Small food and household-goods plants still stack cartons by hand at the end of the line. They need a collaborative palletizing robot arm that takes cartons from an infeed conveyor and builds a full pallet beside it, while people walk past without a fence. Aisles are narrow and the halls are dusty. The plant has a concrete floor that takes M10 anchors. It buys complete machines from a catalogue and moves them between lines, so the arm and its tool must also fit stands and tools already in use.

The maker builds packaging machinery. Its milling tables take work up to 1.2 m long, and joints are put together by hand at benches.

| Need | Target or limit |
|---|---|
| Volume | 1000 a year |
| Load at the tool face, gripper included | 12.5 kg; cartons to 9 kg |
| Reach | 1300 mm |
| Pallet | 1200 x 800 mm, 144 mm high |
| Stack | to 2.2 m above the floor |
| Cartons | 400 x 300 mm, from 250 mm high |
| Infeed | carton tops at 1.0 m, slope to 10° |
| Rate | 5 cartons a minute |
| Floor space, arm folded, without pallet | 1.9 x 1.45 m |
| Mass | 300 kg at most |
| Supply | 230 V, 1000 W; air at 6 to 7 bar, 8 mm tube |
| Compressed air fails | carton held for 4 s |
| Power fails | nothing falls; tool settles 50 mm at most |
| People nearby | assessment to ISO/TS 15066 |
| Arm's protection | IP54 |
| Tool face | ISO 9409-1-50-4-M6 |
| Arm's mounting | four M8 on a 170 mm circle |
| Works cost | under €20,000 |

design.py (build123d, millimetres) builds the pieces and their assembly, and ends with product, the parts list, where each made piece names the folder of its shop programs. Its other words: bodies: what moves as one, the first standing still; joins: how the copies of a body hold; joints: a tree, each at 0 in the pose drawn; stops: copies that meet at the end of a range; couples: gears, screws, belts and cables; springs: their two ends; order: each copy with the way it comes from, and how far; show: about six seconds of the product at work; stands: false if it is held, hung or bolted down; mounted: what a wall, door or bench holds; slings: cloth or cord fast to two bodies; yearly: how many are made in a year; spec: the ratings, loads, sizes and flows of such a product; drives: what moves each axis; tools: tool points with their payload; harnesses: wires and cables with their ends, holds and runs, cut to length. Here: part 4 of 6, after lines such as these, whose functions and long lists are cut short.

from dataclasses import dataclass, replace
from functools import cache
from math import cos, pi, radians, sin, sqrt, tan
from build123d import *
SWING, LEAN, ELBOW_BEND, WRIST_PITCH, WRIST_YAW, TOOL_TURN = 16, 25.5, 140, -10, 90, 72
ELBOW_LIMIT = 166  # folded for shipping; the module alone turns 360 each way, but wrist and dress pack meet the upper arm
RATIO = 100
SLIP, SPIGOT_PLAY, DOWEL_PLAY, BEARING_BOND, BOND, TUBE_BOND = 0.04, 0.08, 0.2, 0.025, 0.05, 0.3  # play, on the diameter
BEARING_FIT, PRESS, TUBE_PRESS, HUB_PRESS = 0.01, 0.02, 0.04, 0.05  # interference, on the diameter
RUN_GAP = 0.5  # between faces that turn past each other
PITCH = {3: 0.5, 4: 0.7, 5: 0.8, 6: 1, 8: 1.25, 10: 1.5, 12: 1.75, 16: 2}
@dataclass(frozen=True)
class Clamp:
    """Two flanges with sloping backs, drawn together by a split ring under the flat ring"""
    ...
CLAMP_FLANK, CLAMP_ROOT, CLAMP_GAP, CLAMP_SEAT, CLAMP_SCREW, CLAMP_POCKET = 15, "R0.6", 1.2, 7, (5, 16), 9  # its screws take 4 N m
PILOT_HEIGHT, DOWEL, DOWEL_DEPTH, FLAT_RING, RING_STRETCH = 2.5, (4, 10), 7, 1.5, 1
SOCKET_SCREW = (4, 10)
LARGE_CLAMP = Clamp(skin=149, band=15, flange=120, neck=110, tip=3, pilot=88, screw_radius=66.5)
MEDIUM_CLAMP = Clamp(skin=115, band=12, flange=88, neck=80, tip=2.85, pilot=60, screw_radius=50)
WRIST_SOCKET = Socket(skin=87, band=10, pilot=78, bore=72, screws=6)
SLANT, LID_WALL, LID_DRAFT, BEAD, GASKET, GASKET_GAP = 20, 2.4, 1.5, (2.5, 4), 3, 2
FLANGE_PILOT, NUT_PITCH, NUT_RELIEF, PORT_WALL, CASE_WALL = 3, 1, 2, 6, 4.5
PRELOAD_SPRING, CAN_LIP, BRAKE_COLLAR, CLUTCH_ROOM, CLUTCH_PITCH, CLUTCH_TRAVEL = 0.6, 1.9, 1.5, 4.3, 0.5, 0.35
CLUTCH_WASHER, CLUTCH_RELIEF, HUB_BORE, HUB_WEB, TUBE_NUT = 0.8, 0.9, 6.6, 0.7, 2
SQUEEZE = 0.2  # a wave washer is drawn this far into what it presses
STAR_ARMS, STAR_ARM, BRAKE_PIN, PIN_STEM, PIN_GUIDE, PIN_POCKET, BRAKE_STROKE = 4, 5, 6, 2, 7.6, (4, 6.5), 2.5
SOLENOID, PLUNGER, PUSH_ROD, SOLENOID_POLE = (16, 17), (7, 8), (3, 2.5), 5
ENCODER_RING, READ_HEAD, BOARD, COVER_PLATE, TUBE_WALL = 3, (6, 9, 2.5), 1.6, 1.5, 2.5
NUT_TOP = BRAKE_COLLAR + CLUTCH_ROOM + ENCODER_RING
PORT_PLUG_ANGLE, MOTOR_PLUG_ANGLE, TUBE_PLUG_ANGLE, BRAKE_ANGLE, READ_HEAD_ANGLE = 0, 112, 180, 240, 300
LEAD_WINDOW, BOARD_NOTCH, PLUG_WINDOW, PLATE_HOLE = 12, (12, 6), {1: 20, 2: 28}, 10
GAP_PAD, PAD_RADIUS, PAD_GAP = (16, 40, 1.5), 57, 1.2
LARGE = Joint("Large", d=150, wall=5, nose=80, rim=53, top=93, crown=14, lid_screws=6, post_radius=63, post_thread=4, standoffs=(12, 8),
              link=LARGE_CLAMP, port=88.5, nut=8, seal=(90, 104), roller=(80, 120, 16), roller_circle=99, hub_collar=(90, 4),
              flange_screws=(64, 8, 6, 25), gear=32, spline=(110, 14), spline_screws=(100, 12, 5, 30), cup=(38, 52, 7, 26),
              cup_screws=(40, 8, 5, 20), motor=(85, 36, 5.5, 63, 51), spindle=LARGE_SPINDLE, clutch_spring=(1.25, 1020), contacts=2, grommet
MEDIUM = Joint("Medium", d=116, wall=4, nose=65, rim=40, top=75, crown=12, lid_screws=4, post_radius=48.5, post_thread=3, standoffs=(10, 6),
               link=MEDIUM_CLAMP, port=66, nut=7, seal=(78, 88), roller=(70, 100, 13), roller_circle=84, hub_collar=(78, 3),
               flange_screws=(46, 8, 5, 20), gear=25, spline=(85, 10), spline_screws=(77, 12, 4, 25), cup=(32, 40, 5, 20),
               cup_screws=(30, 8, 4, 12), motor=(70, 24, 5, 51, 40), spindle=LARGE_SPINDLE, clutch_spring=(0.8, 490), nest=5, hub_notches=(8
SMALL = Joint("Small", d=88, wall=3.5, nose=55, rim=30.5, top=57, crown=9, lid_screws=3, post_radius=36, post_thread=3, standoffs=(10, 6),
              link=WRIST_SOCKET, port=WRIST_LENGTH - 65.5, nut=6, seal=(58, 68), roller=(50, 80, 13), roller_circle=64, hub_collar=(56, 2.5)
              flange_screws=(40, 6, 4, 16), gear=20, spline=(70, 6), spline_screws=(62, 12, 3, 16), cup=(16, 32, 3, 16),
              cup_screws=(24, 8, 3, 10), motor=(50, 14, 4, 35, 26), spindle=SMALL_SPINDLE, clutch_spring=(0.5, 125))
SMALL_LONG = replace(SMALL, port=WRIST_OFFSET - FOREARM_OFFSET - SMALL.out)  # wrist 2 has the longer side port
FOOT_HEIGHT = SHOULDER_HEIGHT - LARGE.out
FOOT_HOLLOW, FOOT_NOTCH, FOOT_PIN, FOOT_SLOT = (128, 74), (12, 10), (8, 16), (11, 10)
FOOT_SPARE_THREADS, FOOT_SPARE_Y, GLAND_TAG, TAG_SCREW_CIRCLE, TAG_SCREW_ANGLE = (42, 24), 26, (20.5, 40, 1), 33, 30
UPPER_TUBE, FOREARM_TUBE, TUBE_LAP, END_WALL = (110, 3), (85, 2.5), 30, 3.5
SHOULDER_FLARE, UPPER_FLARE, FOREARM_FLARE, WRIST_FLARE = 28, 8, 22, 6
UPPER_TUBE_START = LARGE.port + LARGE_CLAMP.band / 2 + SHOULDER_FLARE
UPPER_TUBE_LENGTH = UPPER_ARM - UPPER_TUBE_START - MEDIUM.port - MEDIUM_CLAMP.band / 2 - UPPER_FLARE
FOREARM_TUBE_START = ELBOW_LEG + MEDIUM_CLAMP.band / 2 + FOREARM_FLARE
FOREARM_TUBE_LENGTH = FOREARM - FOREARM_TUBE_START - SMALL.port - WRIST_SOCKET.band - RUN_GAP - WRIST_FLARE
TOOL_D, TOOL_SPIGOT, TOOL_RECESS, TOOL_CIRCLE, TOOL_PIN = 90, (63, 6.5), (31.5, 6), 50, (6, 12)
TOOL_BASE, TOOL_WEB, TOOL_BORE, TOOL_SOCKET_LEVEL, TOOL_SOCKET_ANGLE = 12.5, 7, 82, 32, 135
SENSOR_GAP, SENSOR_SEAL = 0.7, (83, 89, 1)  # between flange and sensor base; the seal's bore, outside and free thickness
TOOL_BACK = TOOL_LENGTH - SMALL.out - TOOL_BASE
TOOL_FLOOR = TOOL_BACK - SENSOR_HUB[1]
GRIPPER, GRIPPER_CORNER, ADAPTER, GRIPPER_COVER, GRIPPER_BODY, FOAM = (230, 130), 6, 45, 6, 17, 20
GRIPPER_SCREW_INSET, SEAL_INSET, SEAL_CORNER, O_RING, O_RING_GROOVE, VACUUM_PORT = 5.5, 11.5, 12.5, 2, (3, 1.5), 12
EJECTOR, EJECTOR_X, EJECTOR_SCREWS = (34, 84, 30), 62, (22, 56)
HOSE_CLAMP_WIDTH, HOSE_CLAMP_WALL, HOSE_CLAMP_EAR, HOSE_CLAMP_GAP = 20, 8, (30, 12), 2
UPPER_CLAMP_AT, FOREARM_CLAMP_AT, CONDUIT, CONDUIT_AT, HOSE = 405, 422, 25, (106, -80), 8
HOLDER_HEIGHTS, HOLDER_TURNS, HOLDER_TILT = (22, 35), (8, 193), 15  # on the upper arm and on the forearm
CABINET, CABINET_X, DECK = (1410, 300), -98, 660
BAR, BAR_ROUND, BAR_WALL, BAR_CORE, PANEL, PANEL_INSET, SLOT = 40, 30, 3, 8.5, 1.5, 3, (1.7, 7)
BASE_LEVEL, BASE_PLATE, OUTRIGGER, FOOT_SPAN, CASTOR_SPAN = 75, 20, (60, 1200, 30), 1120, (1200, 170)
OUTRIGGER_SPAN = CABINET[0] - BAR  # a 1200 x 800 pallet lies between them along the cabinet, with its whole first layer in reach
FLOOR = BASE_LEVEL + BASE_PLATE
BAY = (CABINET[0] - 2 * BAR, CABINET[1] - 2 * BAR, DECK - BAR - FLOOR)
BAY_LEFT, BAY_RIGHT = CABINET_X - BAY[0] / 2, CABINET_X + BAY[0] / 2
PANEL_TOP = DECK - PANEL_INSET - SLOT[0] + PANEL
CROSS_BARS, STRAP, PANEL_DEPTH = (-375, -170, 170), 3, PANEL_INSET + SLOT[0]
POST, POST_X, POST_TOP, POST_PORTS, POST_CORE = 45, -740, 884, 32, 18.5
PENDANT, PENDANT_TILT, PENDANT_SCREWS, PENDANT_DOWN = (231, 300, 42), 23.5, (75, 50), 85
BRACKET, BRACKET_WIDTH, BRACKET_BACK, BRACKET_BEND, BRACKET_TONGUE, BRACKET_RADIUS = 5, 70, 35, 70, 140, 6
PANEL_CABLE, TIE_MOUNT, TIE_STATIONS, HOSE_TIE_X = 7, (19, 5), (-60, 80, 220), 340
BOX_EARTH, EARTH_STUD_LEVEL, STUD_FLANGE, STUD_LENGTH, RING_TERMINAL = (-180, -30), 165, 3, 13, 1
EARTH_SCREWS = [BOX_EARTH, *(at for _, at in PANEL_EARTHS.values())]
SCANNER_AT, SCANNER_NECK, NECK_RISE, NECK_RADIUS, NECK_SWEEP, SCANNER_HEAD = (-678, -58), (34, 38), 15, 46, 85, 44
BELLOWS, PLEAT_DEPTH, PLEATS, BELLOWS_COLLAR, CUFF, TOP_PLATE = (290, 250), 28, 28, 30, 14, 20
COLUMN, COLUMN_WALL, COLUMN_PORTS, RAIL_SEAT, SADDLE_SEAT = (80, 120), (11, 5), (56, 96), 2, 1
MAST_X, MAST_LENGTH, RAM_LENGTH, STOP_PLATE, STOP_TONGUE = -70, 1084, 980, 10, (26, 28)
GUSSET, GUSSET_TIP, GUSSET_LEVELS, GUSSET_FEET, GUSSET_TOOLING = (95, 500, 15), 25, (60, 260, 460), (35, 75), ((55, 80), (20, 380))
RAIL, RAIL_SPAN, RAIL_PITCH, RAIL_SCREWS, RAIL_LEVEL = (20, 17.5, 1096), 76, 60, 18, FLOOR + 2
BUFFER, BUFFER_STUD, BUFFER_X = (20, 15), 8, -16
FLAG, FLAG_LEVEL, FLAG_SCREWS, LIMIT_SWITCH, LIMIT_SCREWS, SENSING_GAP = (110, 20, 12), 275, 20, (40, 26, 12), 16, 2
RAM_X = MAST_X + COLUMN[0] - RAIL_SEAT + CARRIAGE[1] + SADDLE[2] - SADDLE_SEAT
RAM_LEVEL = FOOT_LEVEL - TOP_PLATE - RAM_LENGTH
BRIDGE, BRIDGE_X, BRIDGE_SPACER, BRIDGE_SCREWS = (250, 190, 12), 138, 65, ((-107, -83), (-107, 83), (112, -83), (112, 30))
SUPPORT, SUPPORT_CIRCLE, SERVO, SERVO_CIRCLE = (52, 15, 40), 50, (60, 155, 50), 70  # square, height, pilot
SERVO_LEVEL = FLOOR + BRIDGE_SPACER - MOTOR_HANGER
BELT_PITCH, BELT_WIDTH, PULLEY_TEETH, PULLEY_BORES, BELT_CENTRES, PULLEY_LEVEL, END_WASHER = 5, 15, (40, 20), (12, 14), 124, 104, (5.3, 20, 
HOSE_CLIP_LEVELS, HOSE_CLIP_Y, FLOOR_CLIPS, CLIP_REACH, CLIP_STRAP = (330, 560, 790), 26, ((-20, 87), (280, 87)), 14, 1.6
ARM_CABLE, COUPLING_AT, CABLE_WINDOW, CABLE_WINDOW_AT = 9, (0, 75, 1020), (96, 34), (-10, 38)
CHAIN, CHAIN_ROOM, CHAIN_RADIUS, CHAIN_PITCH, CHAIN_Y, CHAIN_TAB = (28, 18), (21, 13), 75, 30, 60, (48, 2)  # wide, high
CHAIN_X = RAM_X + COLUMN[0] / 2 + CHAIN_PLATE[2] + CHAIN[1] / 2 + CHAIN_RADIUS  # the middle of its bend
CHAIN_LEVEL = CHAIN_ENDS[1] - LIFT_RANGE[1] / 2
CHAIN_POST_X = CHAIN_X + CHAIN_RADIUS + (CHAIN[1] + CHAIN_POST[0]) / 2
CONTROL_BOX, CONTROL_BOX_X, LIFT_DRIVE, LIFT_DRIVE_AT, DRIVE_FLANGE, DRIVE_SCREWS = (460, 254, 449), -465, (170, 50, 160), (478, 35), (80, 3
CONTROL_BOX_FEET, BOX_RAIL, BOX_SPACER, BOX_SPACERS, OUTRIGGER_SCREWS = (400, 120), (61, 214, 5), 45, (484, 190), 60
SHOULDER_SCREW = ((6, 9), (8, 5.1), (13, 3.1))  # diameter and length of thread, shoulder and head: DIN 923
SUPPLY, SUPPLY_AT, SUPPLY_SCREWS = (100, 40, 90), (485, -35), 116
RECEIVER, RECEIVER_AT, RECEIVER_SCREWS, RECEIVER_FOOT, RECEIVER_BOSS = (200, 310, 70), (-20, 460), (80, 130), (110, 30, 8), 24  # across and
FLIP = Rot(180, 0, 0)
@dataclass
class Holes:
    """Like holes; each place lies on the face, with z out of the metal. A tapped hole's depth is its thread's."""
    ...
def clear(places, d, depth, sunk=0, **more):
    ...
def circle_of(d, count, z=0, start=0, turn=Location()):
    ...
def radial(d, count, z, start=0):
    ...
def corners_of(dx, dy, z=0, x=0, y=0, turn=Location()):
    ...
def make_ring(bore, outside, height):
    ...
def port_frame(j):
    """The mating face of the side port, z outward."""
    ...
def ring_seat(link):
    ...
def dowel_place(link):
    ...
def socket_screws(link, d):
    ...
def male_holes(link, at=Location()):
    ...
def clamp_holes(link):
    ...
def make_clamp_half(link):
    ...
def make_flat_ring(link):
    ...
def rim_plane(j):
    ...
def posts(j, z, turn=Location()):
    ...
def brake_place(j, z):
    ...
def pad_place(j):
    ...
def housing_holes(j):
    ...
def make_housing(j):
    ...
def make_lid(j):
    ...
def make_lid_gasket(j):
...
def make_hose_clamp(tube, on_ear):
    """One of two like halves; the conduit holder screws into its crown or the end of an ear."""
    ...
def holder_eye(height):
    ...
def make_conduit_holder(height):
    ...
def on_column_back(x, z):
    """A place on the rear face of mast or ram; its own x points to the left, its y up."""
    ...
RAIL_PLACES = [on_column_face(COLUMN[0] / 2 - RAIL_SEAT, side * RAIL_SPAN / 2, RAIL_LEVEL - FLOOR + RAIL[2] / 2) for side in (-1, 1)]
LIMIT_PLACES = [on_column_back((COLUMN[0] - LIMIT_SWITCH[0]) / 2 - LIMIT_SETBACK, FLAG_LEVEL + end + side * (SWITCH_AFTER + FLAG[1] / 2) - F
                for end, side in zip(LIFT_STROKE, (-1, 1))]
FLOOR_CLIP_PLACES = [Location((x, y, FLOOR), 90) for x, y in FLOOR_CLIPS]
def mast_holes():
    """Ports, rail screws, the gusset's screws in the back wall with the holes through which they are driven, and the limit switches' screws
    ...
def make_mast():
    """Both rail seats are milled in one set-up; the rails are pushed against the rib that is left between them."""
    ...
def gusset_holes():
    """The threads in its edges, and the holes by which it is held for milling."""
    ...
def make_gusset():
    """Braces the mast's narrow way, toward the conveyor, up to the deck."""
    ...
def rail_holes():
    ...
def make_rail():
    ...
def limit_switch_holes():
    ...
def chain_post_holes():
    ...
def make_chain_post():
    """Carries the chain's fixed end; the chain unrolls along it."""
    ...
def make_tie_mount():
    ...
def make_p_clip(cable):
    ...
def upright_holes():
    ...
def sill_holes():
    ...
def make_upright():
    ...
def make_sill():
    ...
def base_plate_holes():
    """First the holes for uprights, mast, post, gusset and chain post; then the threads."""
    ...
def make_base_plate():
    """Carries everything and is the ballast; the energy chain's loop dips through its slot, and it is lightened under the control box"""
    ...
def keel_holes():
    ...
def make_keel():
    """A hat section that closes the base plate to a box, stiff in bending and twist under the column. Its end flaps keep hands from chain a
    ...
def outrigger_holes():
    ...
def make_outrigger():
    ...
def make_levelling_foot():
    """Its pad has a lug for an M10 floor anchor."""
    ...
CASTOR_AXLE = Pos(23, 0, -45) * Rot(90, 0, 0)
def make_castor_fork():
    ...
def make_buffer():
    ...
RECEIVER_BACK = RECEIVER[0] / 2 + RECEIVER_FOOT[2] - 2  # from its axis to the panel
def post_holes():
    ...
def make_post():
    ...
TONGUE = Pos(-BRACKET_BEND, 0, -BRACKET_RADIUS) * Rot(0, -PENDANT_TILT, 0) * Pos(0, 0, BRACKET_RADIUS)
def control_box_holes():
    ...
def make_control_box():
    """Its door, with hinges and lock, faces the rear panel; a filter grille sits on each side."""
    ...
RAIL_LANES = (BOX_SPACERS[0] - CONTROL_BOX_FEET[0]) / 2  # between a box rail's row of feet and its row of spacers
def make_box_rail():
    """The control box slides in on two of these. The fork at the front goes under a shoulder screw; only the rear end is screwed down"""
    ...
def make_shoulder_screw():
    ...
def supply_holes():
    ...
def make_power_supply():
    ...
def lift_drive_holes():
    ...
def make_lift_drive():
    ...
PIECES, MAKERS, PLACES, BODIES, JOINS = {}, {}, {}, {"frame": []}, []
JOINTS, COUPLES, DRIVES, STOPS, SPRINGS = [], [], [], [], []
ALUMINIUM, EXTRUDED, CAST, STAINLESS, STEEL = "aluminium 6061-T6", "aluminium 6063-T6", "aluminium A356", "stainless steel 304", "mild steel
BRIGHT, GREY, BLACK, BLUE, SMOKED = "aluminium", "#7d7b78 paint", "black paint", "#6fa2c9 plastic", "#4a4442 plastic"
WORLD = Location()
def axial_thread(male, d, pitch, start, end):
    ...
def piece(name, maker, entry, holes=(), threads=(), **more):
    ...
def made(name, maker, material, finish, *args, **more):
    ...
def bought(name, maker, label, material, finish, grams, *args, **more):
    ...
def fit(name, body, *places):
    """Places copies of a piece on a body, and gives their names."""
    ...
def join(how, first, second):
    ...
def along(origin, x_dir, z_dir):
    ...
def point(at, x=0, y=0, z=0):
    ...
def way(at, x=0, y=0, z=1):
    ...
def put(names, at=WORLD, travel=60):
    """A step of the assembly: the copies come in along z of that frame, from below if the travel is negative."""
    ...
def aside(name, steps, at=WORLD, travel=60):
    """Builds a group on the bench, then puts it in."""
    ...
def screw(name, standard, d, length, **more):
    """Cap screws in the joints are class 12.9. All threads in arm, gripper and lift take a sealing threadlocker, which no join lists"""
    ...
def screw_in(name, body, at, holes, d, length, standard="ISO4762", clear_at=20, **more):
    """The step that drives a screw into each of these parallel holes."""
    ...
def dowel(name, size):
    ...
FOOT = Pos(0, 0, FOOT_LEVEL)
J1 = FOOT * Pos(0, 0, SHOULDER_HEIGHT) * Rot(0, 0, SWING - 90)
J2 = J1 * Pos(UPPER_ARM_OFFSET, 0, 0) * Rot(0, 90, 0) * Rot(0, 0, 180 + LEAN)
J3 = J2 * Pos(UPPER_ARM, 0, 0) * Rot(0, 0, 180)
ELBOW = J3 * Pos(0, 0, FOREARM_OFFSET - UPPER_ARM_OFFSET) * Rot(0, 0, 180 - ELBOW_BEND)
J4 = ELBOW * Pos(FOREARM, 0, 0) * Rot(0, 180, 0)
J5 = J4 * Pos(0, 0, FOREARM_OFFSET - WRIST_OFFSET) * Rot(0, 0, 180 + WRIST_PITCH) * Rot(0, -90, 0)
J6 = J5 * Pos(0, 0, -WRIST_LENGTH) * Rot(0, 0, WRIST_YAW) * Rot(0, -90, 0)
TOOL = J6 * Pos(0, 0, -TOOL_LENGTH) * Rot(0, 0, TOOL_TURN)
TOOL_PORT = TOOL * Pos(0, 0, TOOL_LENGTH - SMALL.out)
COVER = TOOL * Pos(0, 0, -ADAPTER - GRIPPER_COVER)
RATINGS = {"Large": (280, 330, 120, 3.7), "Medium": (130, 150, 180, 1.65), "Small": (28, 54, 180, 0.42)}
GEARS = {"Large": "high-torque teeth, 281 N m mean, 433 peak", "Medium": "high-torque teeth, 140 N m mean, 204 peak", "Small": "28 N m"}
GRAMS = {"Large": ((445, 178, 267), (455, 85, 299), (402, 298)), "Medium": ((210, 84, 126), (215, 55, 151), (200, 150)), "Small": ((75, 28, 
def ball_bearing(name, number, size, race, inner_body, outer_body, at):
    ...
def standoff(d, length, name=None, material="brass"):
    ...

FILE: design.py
def build_joint(axis, j, at, mate, body, output, span, upright=False):
    """One joint module: its housing at that frame on that body, its output flange on the mating frame. Gives its steps of assembly."""
    s, size, rotor, slip, out = j.spindle, j.name, f"{axis} rotor", f"{axis} brake clutch", mate * Pos(0, 0, j.out)
    level, out_level = lambda z: at * Pos(0, 0, z), lambda z: out * Pos(0, 0, z)
    (rated, peak, speed, torque), (gear_grams, motor_grams, roller_grams) = RATINGS[size], GRAMS[size]
    gear = f"strain wave reducer, {'short ' if j.gear == 20 else ''}cup component set {j.gear} with hollow wave generator, bolt circle {j.spline_screws[0]}, {RATIO} to 1, {GEARS[size]}"
    motor = f"frameless torque motor {j.motor[0]} x {j.motor[1]}, bore {j.motor[4]}, {torque} N m, 48 V"
    roller = "crossed roller bearing {} x {} x {}, split outer ring".format(*j.roller)
    brake = f"push solenoid {SOLENOID[0]} x {SOLENOID[1]}, 12 V, 8 W to pull in and 1.3 W to hold, 1 N at {BRAKE_STROKE} mm stroke"

    # Motor
    housing = fit(made("Long port housing" if j is SMALL_LONG else f"{size} housing", lambda: make_housing(j), CAST, GREY, housing_holes(j),
                       [axial_thread(False, j.nut_thread, NUT_PITCH, -j.nose, j.z_roller - NUT_RELIEF)]), body, at)
    stator = fit(bought(f"{size} stator", lambda: make_stator(j), motor, "laminated silicon steel", "steel", motor_grams[0]), body, level(j.z_stack))
    windings = fit(bought(f"{size} end winding", lambda: make_end_winding(j), motor, "copper, potted", "copper", motor_grams[1]), body, level(j.z_winding), level(j.z_stack) * FLIP)
    magnets = fit(bought(f"{size} rotor", lambda: make_rotor(j), motor, "steel ring with neodymium magnets", "nickel", motor_grams[2]), rotor, level(j.z_stack))
    shaft = fit(made(f"{size} motor shaft", lambda: make_motor_shaft(j), "steel C45", "steel"), rotor, at)
    front, rear = (ball_bearing(f"{s.name} motor bearing", s.bearing_name, s.bearing, s.race, rotor, body, level(z)) for z in (j.z_front, j.z_rear))
    seat = s.bearing[1]
    preload = fit(bought(f"{s.name} preload spring", lambda: make_ring(seat - 5, seat - 0.4, PRELOAD_SPRING + SQUEEZE), f"wave washer for a {seat} mm bearing seat, 2 mm free",
                         "spring steel", "steel", 1, flexible=True), body, level(j.z_spring - SQUEEZE))
    shield = fit(made(f"{size} bearing shield", lambda: make_bearing_shield(j), ALUMINIUM, BRIGHT), body, at)
    join("glue", stator, housing), join("glue", magnets, shaft), join("press", front[0] + rear[0], shaft), join("press", shield, housing)
    steps = [put(housing, at), put(stator + windings, at, -j.d), put(preload, at, -j.d),
             *aside(f"{axis} shaft", [put(shaft, at), put(magnets, at), put(front[0] + front[1], at, -40), put(rear[0] + rear[1], at)], at, -j.d),
             put(shield, at, -j.nose - 10)]

    # Brake hub and wave generator are pressed on while both ends of the shaft are open, so that an anvil takes the force and not the bearings.
    brake_hub = fit(made(f"{s.name} brake hub", lambda: make_brake_hub(s), "phosphor bronze", "bronze",
                         threads=[axial_thread(True, s.clutch_thread, CLUTCH_PITCH, NUT_TOP, s.nut_seat + CLUTCH_RELIEF)]), rotor, level(j.z_brake_hub))
    # This bearing centres the output encoder, and its seals shut the gap round the wire tube, so that no grease reaches the clutch.
    steady = ball_bearing(f"{s.name} tube bearing", s.tube_bearing_name, s.tube_bearing, s.tube_bearing[0] + 1.6, output, rotor, level(j.z_tail + HUB_WEB))
    join("press", brake_hub, shaft), join("glue", steady[1], brake_hub)
    steps += [put(brake_hub, at), put(steady[0] + steady[1], at)]

    # Gear and output
    generator = fit(bought(f"{size} wave generator", lambda: make_wave_generator(j), gear, "bearing steel", "bright steel", gear_grams[2]), rotor, level(j.z_spline))
    spline = fit(bought(f"{size} circular spline", lambda: make_circular_spline(j), gear, "cast iron", "grey steel", gear_grams[0]), body, level(j.z_spline))
    cup = fit(bought(f"{size} flexspline", lambda: make_flexspline(j), gear, "alloy steel", "bright steel", gear_grams[1]), output, out_level(j.z_cup))
    shim = fit(bought(f"{size} friction shim", lambda: make_friction_shim(j), f"diamond-coated friction shim for gear size {j.gear}, friction 0.6", "steel", "nickel", j.gear**2 / 500),
               output, out_level(j.z_shim))
    hub = fit(made(f"{size} gear hub", lambda: make_gear_hub(j), "aluminium 7075-T6", BRIGHT, gear_hub_holes(j)), output, out)
    tube = fit(made(f"{size} wire tube", lambda: make_wire_tube(j), ALUMINIUM, BRIGHT, threads=[axial_thread(True, *s.tube_nut[:2], *tube_thread(j))]), output, out)
    outer = fit(bought(f"{size} roller bearing outer ring", lambda: make_bearing_ring(j.roller[1], j.roller_circle + 0.1, j.roller[2]), roller,
                       "bearing steel", "ground steel", roller_grams[0]), body, level(j.z_roller))
    inner = fit(bought(f"{size} roller bearing inner ring", lambda: make_bearing_ring(j.roller[0], j.roller_circle, j.roller[2]), roller,
                       "bearing steel", "ground steel", roller_grams[1]), output, out_level(j.z_roller))
    nut = fit(made(f"{size} ring nut", lambda: make_ring_nut(j), "aluminium 7075-T6", GREY,
                   threads=[axial_thread(True, j.nut_thread, NUT_PITCH, -j.nose, j.z_roller)]), body, at)
    seal = fit(bought(f"{size} output seal", lambda: make_output_seal(j), f"shaft seal {j.seal[0]} x {j.seal[1]} x {j.nut - 2}", "rubber NBR", "black rubber", j.nut), body, level(1 - j.nose))
    flange = fit(made(f"{size} output flange", lambda: make_output_flange(j), "aluminium 7075-T6", BRIGHT, output_flange_holes(j)), output, out)
    join("press", generator, shaft)  # a light press that spares the hollow shaft, with retaining compound against the gear's thrust
    join("press", seal, nut)
    join("press", tube, hub)  # with retaining compound
    ring_of = lambda screws, z, start, turn=WORLD: Holes(circle_of(*screws[:2], z, start, turn), screws[2], 0)
    # Flexspline and circular spline are mated in plain view on the bench, and go over the wave generator together while the motor's shaft is turned.
    # The mesh is felt and the hub's runout read before the roller bearing goes in; two studs hold the hub meanwhile, so that the cup takes no force.
    steps += [put(generator, at, -j.nose),
              *aside(f"{axis} output", [put(hub, at), put(shim, at), put(cup, at),
                                        screw_in(f"{size} cup screw", output, out, ring_of(j.cup_screws, j.z_cup + j.cup[2], 22.5), *j.cup_screws[2:]),
                                        put(tube, at), put(spline, at, j.d)], at, -j.d - 20),
              screw_in(f"{size} spline screw", body, at, ring_of(j.spline_screws, j.z_spline, 15, FLIP), *j.spline_screws[2:], clear_at=j.nose),
              put(inner + outer, at, -30),
              *aside(f"{axis} nut", [put(nut, at), put(seal, at, 20)], at, -20), put(flange, at, -30),
              screw_in(f"{size} flange screw", output, out, output_flange_holes(j)[0], *j.flange_screws[2:])]

    # Brake, encoders and board
    # At a friction of 0.18 the clutches slip at 6.3, 3.0 and 0.6 N m, more than twice what arm and payload put on them through the gears.
    star = fit(made(f"{s.name} brake star", lambda: make_brake_star(s), "spring steel", "steel"), slip, level(j.z_star))
    washer = fit(made(f"{s.name} clutch washer", lambda: make_clutch_washer(s), "spring steel", "steel"), rotor, level(j.z_star + s.star))
    disc = "disc spring {:g} x {:g} x {}, {:g} free, {} N at {}".format(s.collar, s.hub + 0.2, j.clutch_spring[0], s.clutch + CLUTCH_TRAVEL, j.clutch_spring[1], s.clutch)
    clutch = fit(bought(f"{size} clutch spring", lambda: make_clutch_spring(j), disc, "spring steel", "blackened steel", 4 * j.clutch_spring[0]),
                 rotor, level(j.z_star + s.star + CLUTCH_WASHER))
    clutch_nut = fit(made(f"{s.name} clutch nut", lambda: make_clutch_nut(s), "free-cutting steel 11SMnPb30", "blackened steel",
                          threads=[axial_thread(False, s.clutch_thread, CLUTCH_PITCH, CLUTCH_RELIEF + CLUTCH_PITCH, s.nut_height)]), rotor, level(j.z_brake_hub + s.nut_seat))
    motor_ring = fit(bought(f"{s.name} motor encoder ring", lambda: make_ring(s.clutch_nut + BOND, s.encoder, ENCODER_RING), f"magnetic encoder ring {s.encoder}, bore {s.clutch_nut}, incremental",
                            "steel", "blackened steel", s.encoder / 4), rotor, level(j.z_encoder))
    output_ring = fit(bought(f"{s.name} output encoder ring", lambda: make_ring(s.tube_nut[0] + BEARING_FIT, s.encoder, ENCODER_RING), f"magnetic encoder ring {s.encoder}, bore {s.tube_nut[0]}, absolute 19 bit",
                             "steel", "blackened steel", s.encoder / 2), output, out_level(j.z_output_encoder))
    ring_nut = fit(bought(f"{s.name} encoder nut", lambda: make_nut(s.tube_nut[0], s.tube_nut[2], TUBE_NUT), "thin hexagon nut M{} x {}, {} across flats".format(*s.tube_nut), "brass", "nickel",
                          s.tube_nut[0] / 10, threads=[axial_thread(False, *s.tube_nut[:2], 0, TUBE_NUT)]), output, out_level(j.z_output_encoder + ENCODER_RING))
    board = fit(made(f"{size} drive board", lambda: make_drive_board(j), "FR4", "green"), body, level(j.z_board))
    heads = fit(bought("Encoder read head", lambda: make_block(*READ_HEAD, 0.5), "magnetic encoder read head 3.3 V, SPI, solder-in module", "plastic", "black plastic", 0.4), body,
                *(at * p for z in (j.z_board - READ_HEAD[2], j.z_board + BOARD) for p in circle_of(s.track, 1, z, READ_HEAD_ANGLE)))
    brake_at, guide, catch = at * brake_place(j, j.z_board + BOARD), at * brake_place(j, j.z_can), f"{axis} brake"
    solenoid = fit(bought("Brake solenoid", make_solenoid, brake, "steel, copper", "zinc steel", 19), body, brake_at)
    # The brake is drawn released. A stop first brings the arm to rest under power; only a break in the 48 V throws the pin into a turning star.
    plunger = fit(bought("Brake plunger", make_plunger, brake, "steel", "steel", 2.8), catch, brake_at)
    pin = fit(made("Brake pin", make_brake_pin, "tool steel O1", "ground steel"), catch, guide)
    spring = fit(made("Brake spring", make_brake_spring, "spring steel", "steel"), body, guide * Pos(0, 0, PIN_FLOOR))
    plate = fit(made(f"{size} cover plate", lambda: make_cover_plate(j), "aluminium 5052-H32", BRIGHT), body, level(j.z_plate))
    grommet = fit(bought(f"Wire grommet {j.grommet} mm", lambda: make_wire_grommet(j.grommet), f"rubber grommet for a {PLATE_HOLE} mm hole, bore {j.grommet}",
                         "rubber NBR", "black rubber", 0.4), body, level(j.z_plate))
    lower, upper = (fit(standoff(j.post_thread, length), body, *(at * p for p in posts(j, z))) for length, z in zip(j.standoffs, (j.z_board + BOARD, j.z_plate + COVER_PLATE)))
    join("glue", motor_ring, clutch_nut), join("solder", heads + solenoid, board)
    steps += [*(put(names, at) for names in (spring, pin, star, washer, clutch)), *aside(f"{axis} clutch nut", [put(clutch_nut, at), put(motor_ring, at, 10)], at)]
    if j.cooled:
        # At 13 A a phase the bridge loses 6 W, and at standstill 1.6 W of it in one transistor. Its vias (11 K/W), then pad and shelf (1.2 K/W for all),
        # keep its junction under 100 C with the housing at 70.
        pad = fit(bought("Gap pad", lambda: make_block(*GAP_PAD, 2), "thermal gap pad {} x {} x {}, 3 W/m K, insulating to 5 kV, adhesive on one side".format(*GAP_PAD),
                         "silicone rubber", "grey rubber", 2.8), body, at * pad_place(j))
        join("glue", pad, housing)  # its adhesive side keeps it on the land while the board goes on or comes off
        steps.append(put(pad, at))
    steps += [*aside(f"{axis} board", [put(board, at), put(heads[:1], at, -10), put(heads[1:], at, 10), put(solenoid + plunger, at, 20)], at),
              *(put(names, at) for names in (lower, output_ring, ring_nut)), *aside(f"{axis} plate", [put(plate, at), put(grommet, at, 10)], at), put(upper, at)]

    # The base and shoulder joints stand on their outputs; the others carry theirs.
    hinge = {"type": "hinge", "at": point(at, z=j.z_roller + j.roller[2] / 2), "axis": way(at)}
    JOINTS.append({"name": axis, "on": output if upright else body, "moves": body if upright else output, "range": list(span)} | hinge)
    JOINTS.append(hinge | {"name": rotor, "on": body, "moves": rotor, "at": point(at, z=j.z_stack)})
    JOINTS.append(hinge | {"name": slip, "on": rotor, "moves": slip, "at": point(at, z=j.z_star + s.star / 2), "holds_by": washer + star})
    JOINTS.append({"name": catch, "type": "slide", "on": body, "moves": catch, "at": point(guide), "axis": way(at), "range": [0, BRAKE_STROKE]})
    STOPS.extend({"joint": catch, "at": end, "between": plunger + solenoid} for end in (0, BRAKE_STROKE))
    SPRINGS.append({"copy": spring[0], "from": [body, point(guide, z=PIN_FLOOR)], "to": [catch, point(guide, z=PIN_FLOOR + PIN_SPRING_LENGTH)]})
    COUPLES.append({"follows": rotor, "drive": axis, "ratio": RATIO if upright else -RATIO, "between": generator + cup, "unit": True})
    DRIVES.append({"joint": axis, "by": stator + magnets, "rated": rated, "peak": peak, "speed": speed, "brake": True})
    DRIVES.append({"joint": catch, "by": solenoid + plunger, "rated": 1, "peak": 1, "speed": 250})
    MODULES[axis] = {"j": j, "at": at, "body": body, "housing": housing[0], "board": board[0], "plate": plate[0], "grommet": grommet[0], "winding": windings[0], "done": upper[0]}
    return steps


MODULES = {}


def connect(link, at, body, female, incoming):
    """Joins what comes in to the female end at that frame, and covers the connection with its flat ring."""
    size = {LARGE_CLAMP: "Large", MEDIUM_CLAMP: "Medium", WRIST_SOCKET: "Small"}[link]
    if isinstance(link, Clamp):
        pin = fit(dowel("Joint dowel", DOWEL), body, at * dowel_place(link) * Pos(0, 0, -DOWEL[1] / 2))
        sides = [at * Rot(0, 0, angle) for angle in (0, 180)]
        halves = fit(made(f"{size} clamp half", lambda: make_clamp_half(link), "aluminium 7075-T6", BRIGHT, clamp_holes(link)), body, *sides)
        heads = [side * Pos(link.screw_radius, CLAMP_SEAT, 0) * Rot(-90, 0, 0) for side in sides]
        join("press", pin, [female]), join("clamp", halves, [female])
        steps = [put(pin, at, 15), *incoming, *(put([half], head, link.skin) for half, head in zip(halves, heads)),
                 *(put(fit(screw("Clamp screw", "ISO4762", *CLAMP_SCREW), body, head), head) for head in heads)]
        low = -link.band / 2
    else:
        heads = [at * p for p in socket_screws(link, ring_seat(link) - 0.4)]
        steps = [*incoming, *(put(fit(screw("Wrist screw", "ISO14581", *SOCKET_SCREW), body, head), head, 20) for head in heads)]
        low = RUN_GAP
    ring = fit(made(f"{size} flat ring", lambda: make_flat_ring(link), "rubber NBR", "black rubber"), body, at * Pos(0, 0, low + 0.2))
    return steps + [{"put": ring, "in_place": "opened"}]


def build_tube(name, body, at, tube, start, length, ends):
    """An arm tube along x of that frame, with its two bonded ends; gives the steps."""
    pipe = fit(made(f"{name} tube", lambda: make_arm_tube(tube, length), EXTRUDED, BRIGHT), body, at * Pos(start, 0, 0) * Rot(0, 90, 0))
    steps = [put(pipe)]
    for end, link, flare, mate in ends:
        collar = fit(made(f"{name} {end} end", lambda link=link, flare=flare: make_tube_end(link, tube, flare), ALUMINIUM, BRIGHT, [male_holes(link)]), body, mate)
        join("glue", collar, pipe)  # structural epoxy, cured in a jig
        steps.append(put(collar, mate, -60))
    return steps


def close_lid(module):
    j, at, body = module["j"], module["at"], module["body"]
    gasket = fit(made(f"{j.name} lid gasket", lambda: make_lid_gasket(j), "foam", "grey foam"), body, at * rim_plane(j).location)  # closed-cell EPDM
    lid = fit(made(f"{j.name} lid", lambda: make_lid(j), "PC-ABS", BLUE), body, at)
    join("glue", gasket, [module["housing"]])  # self-adhesive
    return [put(gasket, at, 90), put(lid, at, 90),
            screw_in(f"Lid screw M{j.post_thread}", body, at, Holes(posts(j, j.z_lid_boss + LID_WALL), j.post_thread, 0), j.post_thread, 2 * j.post_thread, "ISO7380", finish="zinc steel")]


def gland(name, d, cable, height, label, finish, grams):
    return bought(name, lambda: make_gland(d, cable, height), label, "brass" if finish == "nickel" else "PA6", finish, grams, threads=[axial_thread(True, d, 1.5, 0, -7)])


def build_arm():
    turns = lambda pose: (-360 - pose, 360 - pose)  # two turns about the controller's zero
    foot, tag_at = fit(made("Foot", make_foot, ALUMINIUM, BRIGHT, foot_holes()), "lift", FOOT), FOOT * Pos(0, 0, FOOT_HOLLOW[1] - GLAND_TAG[2])
    inlet = fit(gland("Foot gland", 20, ARM_CABLE, 20, "EMC gland M20 x 1.5, nickel-plated, for 9 mm screened cable", "nickel", 47), "lift", tag_at * FLIP)
    tag = fit(bought("Gland tag", make_gland_tag, "earthing washer for an M20 gland", "brass", "nickel", 7.8), "lift", tag_at)
    steps = [*aside("foot", [put(foot), put(tag, travel=-100), screw_in("Tag screw", "lift", tag_at, gland_tag_holes()[0], 3, 5, "ISO7380", 80), put(inlet, travel=-100)]),
             screw_in("Foot bolt", "lift", FOOT, foot_holes()[0], 8, 30)]

    def joint_on(female, carrier, axis, j, at, mate, *args):
        """A joint whose output flange goes onto the piece before it."""
        return connect(j.link, mate, carrier, female, aside(f"{axis} joint", build_joint(axis, j, at, mate, *args, upright=True), mate))

    def joint_over(axis, j, at, mate, body, *args):
        """A joint whose side port goes over the piece before it."""
        module, port = build_joint(axis, j, at, mate, body, *args), at * port_frame(j)
        linked = connect(j.link, port, body, MODULES[axis]["housing"], [])
        pinned = int(isinstance(j.link, Clamp))
        return aside(f"{axis} joint", module + linked[:pinned], port, -60) + linked[pinned:]

    steps += joint_on(foot[0], "lift", "base", LARGE, J1, FOOT * Pos(0, 0, FOOT_HEIGHT), "shoulder", "lift", turns(SWING))
    steps += joint_on(MODULES["base"]["housing"], "shoulder", "shoulder", LARGE, J2, J1 * port_frame(LARGE), "upper arm", "shoulder", turns(LEAN - 90))
    root, tip = J2 * port_frame(LARGE), J3 * port_frame(MEDIUM)
    tube = build_tube("Upper arm", "upper arm", J2, UPPER_TUBE, UPPER_TUBE_START, UPPER_TUBE_LENGTH, [("shoulder", LARGE_CLAMP, SHOULDER_FLARE, root), ("elbow", MEDIUM_CLAMP, UPPER_FLARE, tip)])
    steps += connect(LARGE_CLAMP, root, "upper arm", MODULES["shoulder"]["housing"], aside("upper tube", tube, root))

    inner, root = (ELBOW * end for end in ELBOW_ENDS)
    steps += joint_over("elbow", MEDIUM, J3, inner, "upper arm", "forearm", (ELBOW_BEND - ELBOW_LIMIT, ELBOW_BEND + ELBOW_LIMIT))
    elbow = fit(made("Elbow", make_elbow, CAST, GREY), "forearm", ELBOW)
    pin, *linked = connect(MEDIUM_CLAMP, inner, "forearm", elbow[0], [])
    steps += aside("elbow bend", [put(elbow), pin], inner, -15) + linked
    tube = build_tube("Forearm", "forearm", ELBOW, FOREARM_TUBE, FOREARM_TUBE_START, FOREARM_TUBE_LENGTH,
                      [("elbow", MEDIUM_CLAMP, FOREARM_FLARE, root), ("wrist", WRIST_SOCKET, WRIST_FLARE, J4 * port_frame(SMALL))])
    steps += connect(MEDIUM_CLAMP, root, "forearm", elbow[0], aside("forearm tube", tube, root))

    steps += joint_over("wrist 1", SMALL, J4, J5 * port_frame(SMALL_LONG), "forearm", "wrist 1 link", turns(WRIST_PITCH))
    steps += joint_over("wrist 2", SMALL_LONG, J5, J6 * port_frame(SMALL), "wrist 1 link", "wrist 2 link", turns(WRIST_YAW))
    steps += joint_over("wrist 3", SMALL, J6, TOOL_PORT, "wrist 2 link", "tool", turns(TOOL_TURN))

    flange = fit(made("Tool flange", make_tool_flange, ALUMINIUM, BRIGHT, tool_flange_holes()), "tool", TOOL)
    sensor_at = TOOL * Pos(0, 0, TOOL_FLOOR)
    sensor = fit(bought("Force sensor", make_force_sensor, "six-axis force and torque sensor, 500 N and 50 N m, with tool interface, 48 V in, 24 V out", "aluminium",
                        BLACK, 110, force_sensor_holes()), "tool", sensor_at)
    socket = fit(bought("Tool socket", make_tool_socket, "M8 panel connector, 8 pins", "brass", "nickel", 5, threads=[axial_thread(True, 8, 0.5, 0, -5)]), "tool", TOOL_SOCKET)
    base = fit(made("Sensor base", make_sensor_base, ALUMINIUM, BRIGHT), "tool", TOOL_PORT)
    seal = fit(made("Sensor seal", make_sensor_seal, "foam", "grey foam"), "tool", TOOL * Pos(0, 0, TOOL_BACK - SENSOR_GAP))  # soft closed-cell EPDM
    join("glue", seal, flange)  # self-adhesive
    tool = [put(flange), put(sensor, TOOL), screw_in("Sensor screw", "tool", sensor_at, force_sensor_holes()[1], 4, 12), put(socket, TOOL_SOCKET, 20),
            put(seal, TOOL), put(base, TOOL), screw_in("Sensor base screw", "tool", TOOL_PORT, sensor_base_holes()[0], 4, 14)]
    return steps + connect(WRIST_SOCKET, TOOL_PORT, "tool", base[0], aside("tool flange", tool, TOOL, -40))


TOOL_SOCKET = TOOL * radial(TOOL_D, 1, TOOL_SOCKET_LEVEL, TOOL_SOCKET_ANGLE)[0]
EJECTOR_AT = COVER * Pos(EJECTOR_X, 0, GRIPPER_COVER)


def build_gripper():
    pin = fit(dowel("Tool dowel", TOOL_PIN), "tool", TOOL * Pos(-TOOL_CIRCLE / 2, 0, -TOOL_PIN[1] / 2))
    adapter = fit(made("Gripper adapter", make_gripper_adapter, ALUMINIUM, BLACK, gripper_adapter_holes()), "tool", TOOL)
    cover = fit(made("Gripper cover", make_gripper_cover, ALUMINIUM, BRIGHT, gripper_cover_holes()), "tool", COVER)
    body = fit(made("Gripper body", make_gripper_body, ALUMINIUM, BRIGHT, gripper_body_holes()), "tool", COVER * Pos(0, 0, -GRIPPER_BODY))
    foam = fit(made("Foam pad", make_foam_pad, "foam", "black foam"), "tool", COVER * Pos(0, 0, -GRIPPER_BODY - FOAM))
    # At 0.6 bar of vacuum the 45 holes hold 415 N. An open one leaks 5 l/min, so with a row of nine open the rest hold 320 N, three times the heaviest carton.
    # Without current the valve is open, so a stop drops nothing. The pad holds only while the ejector runs: the receiver in the cabinet bridges a failure
    # of the air supply. A cut hose would still drop the carton, so it runs in conduit, and no path is taught over a place where people stand.
    ejector = fit(bought("Ejector", make_ejector, "compact vacuum ejector 3.5 to 7 bar, draws 140 l/min and uses 180, with normally open 24 V valve, non-return valve, blow-off, vacuum switch and silencer",
                         "plastic", "black plastic", 160), "tool", EJECTOR_AT)
    sunk = O_RING_GROOVE[1] - O_RING / 2
    port_seal = fit(piece("Ejector O-ring", lambda: make_o_ring(VACUUM_PORT + 2), {"bought": f"ORING {VACUUM_PORT + 2}x{O_RING}"}), "tool", EJECTOR_AT * Pos(0, 0, sunk))
    seal = fit(bought("Chamber O-ring", make_chamber_seal, "O-ring 190 x 2, laid in a groove", "rubber NBR", "black rubber", 2.4), "tool", COVER * Pos(0, 0, -sunk))
    washers = fit(bought("Bonded seal", lambda: make_ring(6.7, 11, 1), "bonded seal M6, 6.7 x 11 x 1, nitrile, 400 bar", "steel", "zinc steel", 0.4), "tool",
                  *(COVER * p for p in circle_of(TOOL_CIRCLE, 4, turn=FLIP)))
    join("press", pin, ["Tool flange-1"]), join("glue", foam, body)
    cover_steps = [put(cover), put(port_seal, TOOL), put(ejector, TOOL), screw_in("Ejector screw", "tool", EJECTOR_AT, clear(corners_of(*EJECTOR_SCREWS, EJECTOR[2]), 4, 0, 5), 4, 30)]
    return [put(pin, TOOL, -20), put(adapter, TOOL, -30), screw_in("Tool screw", "tool", TOOL, gripper_adapter_holes()[0], 6, 30),
            *aside("gripper cover", cover_steps, TOOL, -30), put(washers, TOOL, -20),
            screw_in("Adapter screw", "tool", COVER, Holes(circle_of(TOOL_CIRCLE, 4, -1, turn=FLIP), 6, 0), 6, 16),
            *aside("gripper body", [put(body), put(seal, TOOL, 20), put(foam, TOOL, -30)], TOOL, -30),
            *(screw_in("Gripper screw", "tool", COVER, Holes([p], 4, 0), 4, 12, "ISO7380") for p in gripper_screws(GRIPPER_COVER))]


UPPER_CLAMP = J2 * Plane((UPPER_CLAMP_AT, 0, 0), x_dir=(0, -1, 0), z_dir=(1, 0, 0)).location
FOREARM_CLAMP = ELBOW * Plane((FOREARM_CLAMP_AT, 0, 0), x_dir=(0, 1, 0), z_dir=(1, 0, 0)).location
CONDUIT_FITTING = FOOT * Pos(*CONDUIT_AT, -TOP_PLATE) * FLIP
HOLDER_EYES = {}


def build_dress_pack():
    steps = []
    clamps = (("Upper arm", "upper arm", UPPER_CLAMP, UPPER_TUBE, False, "Conduit holder"), ("Forearm", "forearm", FOREARM_CLAMP, FOREARM_TUBE, True, "Conduit end holder"))
    for (name, body, at, tube, on_ear, kind), height, turn in zip(clamps, HOLDER_HEIGHTS, HOLDER_TURNS):
        holes, sides = hose_clamp_holes(tube, on_ear), [at * Rot(0, 0, angle) * Pos(0, 0, -HOSE_CLAMP_WIDTH / 2) for angle in (0, 180)]
        halves = fit(made(f"{name} conduit clamp", lambda tube=tube, on_ear=on_ear: make_hose_clamp(tube, on_ear), ALUMINIUM, BLACK, holes), body, *sides)
        seat = sides[0] * holes[2].places[0] * Rot(0, 0, turn)
        holder = fit(bought(kind, lambda height=height: make_conduit_holder(height), f"conduit holder 25 mm, {height} high, with lockable tilting head and M5 stud", "PA6", "black plastic", 12,
                            threads=[axial_thread(True, 5, PITCH[5], 0, -6)]), body, seat)
        HOLDER_EYES[holder[0]] = seat * holder_eye(height)
        join("clamp", halves, [f"{name} tube-1"])
        steps += [*aside(f"{body} clamp", [put(halves[:1]), put(holder, seat, 20)], sides[0] * Rot(-90, 0, 0)), put(halves[1:], sides[1] * Rot(-90, 0, 0)),
                  *(screw_in("Conduit clamp screw", body, side, holes[0], 6, 25) for side in sides)]
    return steps


BASE, MAST, RAM = Pos(CABINET_X, 0, BASE_LEVEL), Pos(MAST_X, 0, FLOOR), Pos(RAM_X, 0, RAM_LEVEL)
BRIDGE_AT, SERVO_AT = Pos(BRIDGE_X, 0, FLOOR + BRIDGE_SPACER), Pos(RAM_X + BELT_CENTRES, 0, SERVO_LEVEL)
BOX_AT, DRIVE_AT, POST_HEAD = Pos(CONTROL_BOX_X, 0, FLOOR + BOX_SPACER + BOX_RAIL[2]), Pos(*LIFT_DRIVE_AT, FLOOR), Pos(POST_X, 0, POST_TOP)

PENDANT_AT = POST_HEAD * TONGUE * Pos(-PENDANT_DOWN, 0, BRACKET)
SILL_MOUNTS = [p for x in TIE_STATIONS for p in corners_of(0, BAY[1] + TIE_MOUNT[0] + 5, FLOOR + BAR, x)]
CHAIN_AT, CABLE_LANE, HOSE_LANE = Pos(CHAIN_X, CHAIN_Y, CHAIN_LEVEL), CHAIN_Y + 5, CHAIN_Y - 5
DECK_MOUNT = Pos(HOSE_TIE_X, HOSE_LANE, PANEL_TOP - PANEL) * FLIP
FLOOR_MOUNT = Pos(RAM_X + BELT_CENTRES + SERVO[0] / 2, -SERVO[0], FLOOR)
MAST_MOUNTS = [MAST * on_column_back(-25, z) * Rot(0, 0, 90) for z in (960, 780, 600, 500)]
PANEL_MOUNT = along((SUPPLY_AT[0] - 120, PANEL_DEPTH - CABINET[1] / 2, 400), (0, 0, 1), (0, 1, 0))
SUPPLY_PLACE, RECEIVER_PLACE = Pos(*SUPPLY_AT, FLOOR), Pos(BAY_RIGHT + BAR - PANEL_DEPTH - RECEIVER_BACK, *RECEIVER_AT)
POST_MOUNT = POST_HEAD * Pos(-6, -POST / 2, -12) * Rot(90, 0, 0)
SCANNER_PLACE = Pos(*SCANNER_AT, PANEL_TOP)
FERRITE_AT = Pos(-900, -15, 540) * Rot(0, 30, 0)
GUIDE = f"profile rail and carriages 20, standard, {RAIL[2]} long, 17.8 kN"


def tie_mounts(places, carriers):
    mounts = fit(bought("Tie mount", make_tie_mount, "self-adhesive cable tie mount 19 x 19", "PA6", "black plastic", 1), "frame", *places)
    JOINS.extend([mount, carriers[k % len(carriers)], "glue"] for k, mount in enumerate(mounts))
    return put(mounts, places[0], 20)


def p_clips(name, d, body, places):
    clips = fit(bought(name, lambda: make_p_clip(d), f"P-clip {d} x 12, rubber lined", "steel", "zinc steel", 6), body, *places)
    return [put(clips, places[0], 20), screw_in("Clip screw", body, WORLD, Holes([p * Pos(0, 0, CLIP_STRAP) for p in places], 5, 0), 5, 8)]


def end_buffer(at):
    """Met at full speed and peak force, the upper one gives 3.8 mm (4.7 kN) and the lower one 5.7 (7.1 kN), of the 7 that the rails have left."""
    return put(fit(bought("End buffer", make_buffer, "polyurethane buffer {} x {} with M6 stud, 1.25 kN a mm".format(*BUFFER), "polyurethane rubber", "black rubber", 10,
                          threads=[axial_thread(True, 6, PITCH[6], 0, -BUFFER_STUD)]), "frame", at), at, 20)


FOOT_PLACES = [p * Rot(0, 0, 180 * (p.position.Y < 0)) for p in corners_of(OUTRIGGER_SPAN, FOOT_SPAN, 0, CABINET_X)]


def build_base():
    """The base plate with all that is screwed to it; what is ever changed is screwed from above."""
    holes, corners = base_plate_holes(), corners_of(CABINET[0] - BAR, CABINET[1] - BAR, FLOOR, CABINET_X)
    gusset_at = along((MAST_X - COLUMN[0] / 2, -GUSSET[2] / 2, FLOOR), (-1, 0, 0), (0, 1, 0))
    steps = [put(fit(made("Base plate", make_base_plate, STEEL, "dark grey paint", holes), "frame", BASE)),
             put(fit(made("Mast", make_mast, EXTRUDED, BRIGHT, mast_holes()), "frame", MAST)), screw_in("Frame screw", "frame", BASE, holes[1], 10, 45),
             put(fit(made("Gusset", make_gusset, STEEL, "zinc steel", gusset_holes()), "frame", gusset_at)), screw_in("Base screw M8", "frame", BASE, holes[3], 8, 35),
             screw_in("Gusset screw", "frame", MAST, mast_holes()[2], 8, 25, clear_at=COLUMN[0])]
    for at in (MAST * p for p in RAIL_PLACES):
        steps += [put(fit(bought("Guide rail", make_rail, GUIDE, "steel", "ground steel", 2400), "frame", at), at), screw_in("Rail screw", "frame", at, rail_holes()[0], 5, 20)]
    limit = bought("Limit switch", lambda: make_block(*LIMIT_SWITCH, 1, limit_switch_holes()), "inductive proximity switch {} x {} x {}, 4 mm, 24 V, normally closed".format(*LIMIT_SWITCH),
                   "plastic", "black plastic", 20)
    for at in (MAST * p for p in LIMIT_PLACES):
        steps += [put(fit(limit, "frame", at), at, 20), screw_in("Limit switch screw", "frame", at, limit_switch_holes()[0], 4, 16, "ISO7380")]
    steps += [put(fit(made("Chain post", make_chain_post, ALUMINIUM, BRIGHT, chain_post_holes()), "frame", Pos(CHAIN_POST_X, CHAIN_Y, FLOOR))),
              screw_in("Base screw M6", "frame", BASE, holes[4], 6, 35),
              put(fit(made("Post", make_post, EXTRUDED, BRIGHT, post_holes()), "frame", Pos(POST_X, 0, FLOOR))), screw_in("Base screw M5", "frame", BASE, holes[2], 5, 30, "ISO10642"),
              put(fit(made("Keel", make_keel, STEEL, "dark grey paint"), "frame", BASE), travel=-60), screw_in("Keel screw", "frame", BASE, keel_holes()[0], 8, 16)]
    outriggers = corners_of(OUTRIGGER_SPAN, 0, BASE_LEVEL - OUTRIGGER[2], CABINET_X)
    for at in outriggers:
        steps += [put(fit(made("Outrigger", make_outrigger, STEEL, "dark grey paint", outrigger_holes()), "frame", at), travel=-40),
                  screw_in("Outrigger screw", "frame", at, outrigger_holes()[0], 10, 45)]
    foot = bought("Levelling foot", make_levelling_foot, "bolt-down levelling foot M16 x 65, swivel base 80 with lug, 800 kg", "steel", "zinc steel", 250,
                  threads=[axial_thread(True, 16, PITCH[16], 30, 95)])
    steps += [put(fit(made("Upright", make_upright, EXTRUDED, BRIGHT, upright_holes()), "frame", *(p * Rot(0, 0, a) for p, a in zip(corners, CORNER_TURNS)))),
              *(screw_in("Upright screw", "frame", at, outrigger_holes()[2], 10, 70) for at in outriggers), put(fit(foot, "frame", *FOOT_PLACES), travel=-80),
              put(fit(piece("Foot nut", lambda: make_nut(16, 24, 8), {"bought": "ISO4035 M16"}), "frame", *(Pos(0, 0, BASE_LEVEL) * p for p in FOOT_PLACES)))]
    castor, stems = "stem castor M10, 50 x 20 polyurethane, 80 kg", corners_of(*CASTOR_SPAN, BASE_LEVEL, CABINET_X)
    for at in stems:
        steps.append(put(fit(bought("Castor fork", make_castor_fork, castor, "steel", "zinc steel", 150, threads=[axial_thread(True, 10, PITCH[10], 0, 15)]), "frame", at)
                         + fit(bought("Castor wheel", lambda: make_ring(6.1, 50, 20), castor, "PA6", "grey plastic", 40), "frame", at * CASTOR_AXLE * Pos(0, 0, -10)), travel=-40))
    box = bought("Control box", make_control_box, "robot control box 230 V 615 W with input limit, fused, with 48 V supply (10 A breaker, 25 A for a second), 6 kJ capacitor buffer for arm and controller, braking resistor, fused mains outlet, "
                 "safety relays and 24 V inputs and outputs", "steel", "grey paint", 14000, control_box_holes())
    rails = [BOX_AT * Pos(side * (CONTROL_BOX_FEET[0] + RAIL_LANES) / 2, 0, -BOX_RAIL[2] / 2) * Rot(0, 90 - 90 * side, 0) * Pos(0, 0, -BOX_RAIL[2] / 2) for side in (-1, 1)]
    on_rails = [put(fit(box, "frame", BOX_AT)), put(fit(made("Box rail", make_box_rail, STEEL, "zinc steel"), "frame", *rails), travel=-20),
                screw_in("Box screw", "frame", BOX_AT, Holes(corners_of(*CONTROL_BOX_FEET, -BOX_RAIL[2], turn=FLIP), 6, 0), 6, 12, "ISO7380")]
    on_spacers = lambda side, z: corners_of(BOX_SPACERS[0], 0, FLOOR + BOX_SPACER + z, CONTROL_BOX_X, side * BOX_SPACERS[1] / 2)
    keeper = bought("Shoulder screw", make_shoulder_screw, "slotted shoulder screw M6 x 5, DIN 923", "steel", "zinc steel", 7, threads=[axial_thread(True, 6, PITCH[6], 0, -SHOULDER_SCREW[0][1])])
    drive = bought("Lift drive", make_lift_drive, "servo drive 230 V 400 W with safe torque off, 24 V logic, a switch input and two brake outputs", "plastic", "black plastic", 1100)
    supply = bought("Power supply", make_power_supply, "enclosed power supply 230 V to 24 V, 2.5 A, fused, with two outputs", "aluminium", BRIGHT, 330)
    sills = [along((x, side * (CABINET[1] - BAR) / 2, FLOOR + BAR / 2), (0, 0, 1), (-side, 0, 0)) for x, side in ((BAY_LEFT, -1), (BAY_RIGHT, 1))]
    return steps + [end_buffer(Pos(BUFFER_X, 0, FLOOR)), *p_clips("Cable clip", ARM_CABLE, "frame", FLOOR_CLIP_PLACES),
                    put(fit(made("Sill", make_sill, EXTRUDED, BRIGHT), "frame", *sills), travel=BAY[2] + 20),
                    *(screw_in("Sill screw", "frame", at, sill_holes()[0], 6, 55, "ISO7380") for at in sills),
                    put(fit(standoff(6, BOX_SPACER, "Box spacer", "steel"), "frame", *corners_of(*BOX_SPACERS, FLOOR, CONTROL_BOX_X))), put(fit(keeper, "frame", *on_spacers(-1, 0))),
                    *aside("control box", on_rails, Rot(-90, 0, 0), CABINET[1]), screw_in("Box screw", "frame", WORLD, Holes(on_spacers(1, BOX_RAIL[2]), 6, 0), 6, 12, "ISO7380"),
                    put(fit(screw("Earth screw", "ISO4762", 5, 12), "frame", *(Pos(*at, FLOOR + RING_TERMINAL) for at in EARTH_SCREWS))),
                    tie_mounts(SILL_MOUNTS, ["Sill-1", "Sill-2"]), tie_mounts([FLOOR_MOUNT], ["Base plate-1"]), tie_mounts(MAST_MOUNTS, ["Mast-1"]),
                    put(fit(supply, "frame", SUPPLY_PLACE)), screw_in("Drive screw", "frame", SUPPLY_PLACE, supply_holes()[0], 5, 12),
                    put(fit(drive, "frame", DRIVE_AT)), screw_in("Drive screw", "frame", DRIVE_AT, lift_drive_holes()[0], 5, 12)]


CORNER_TURNS = (180, 90, 270, 0)
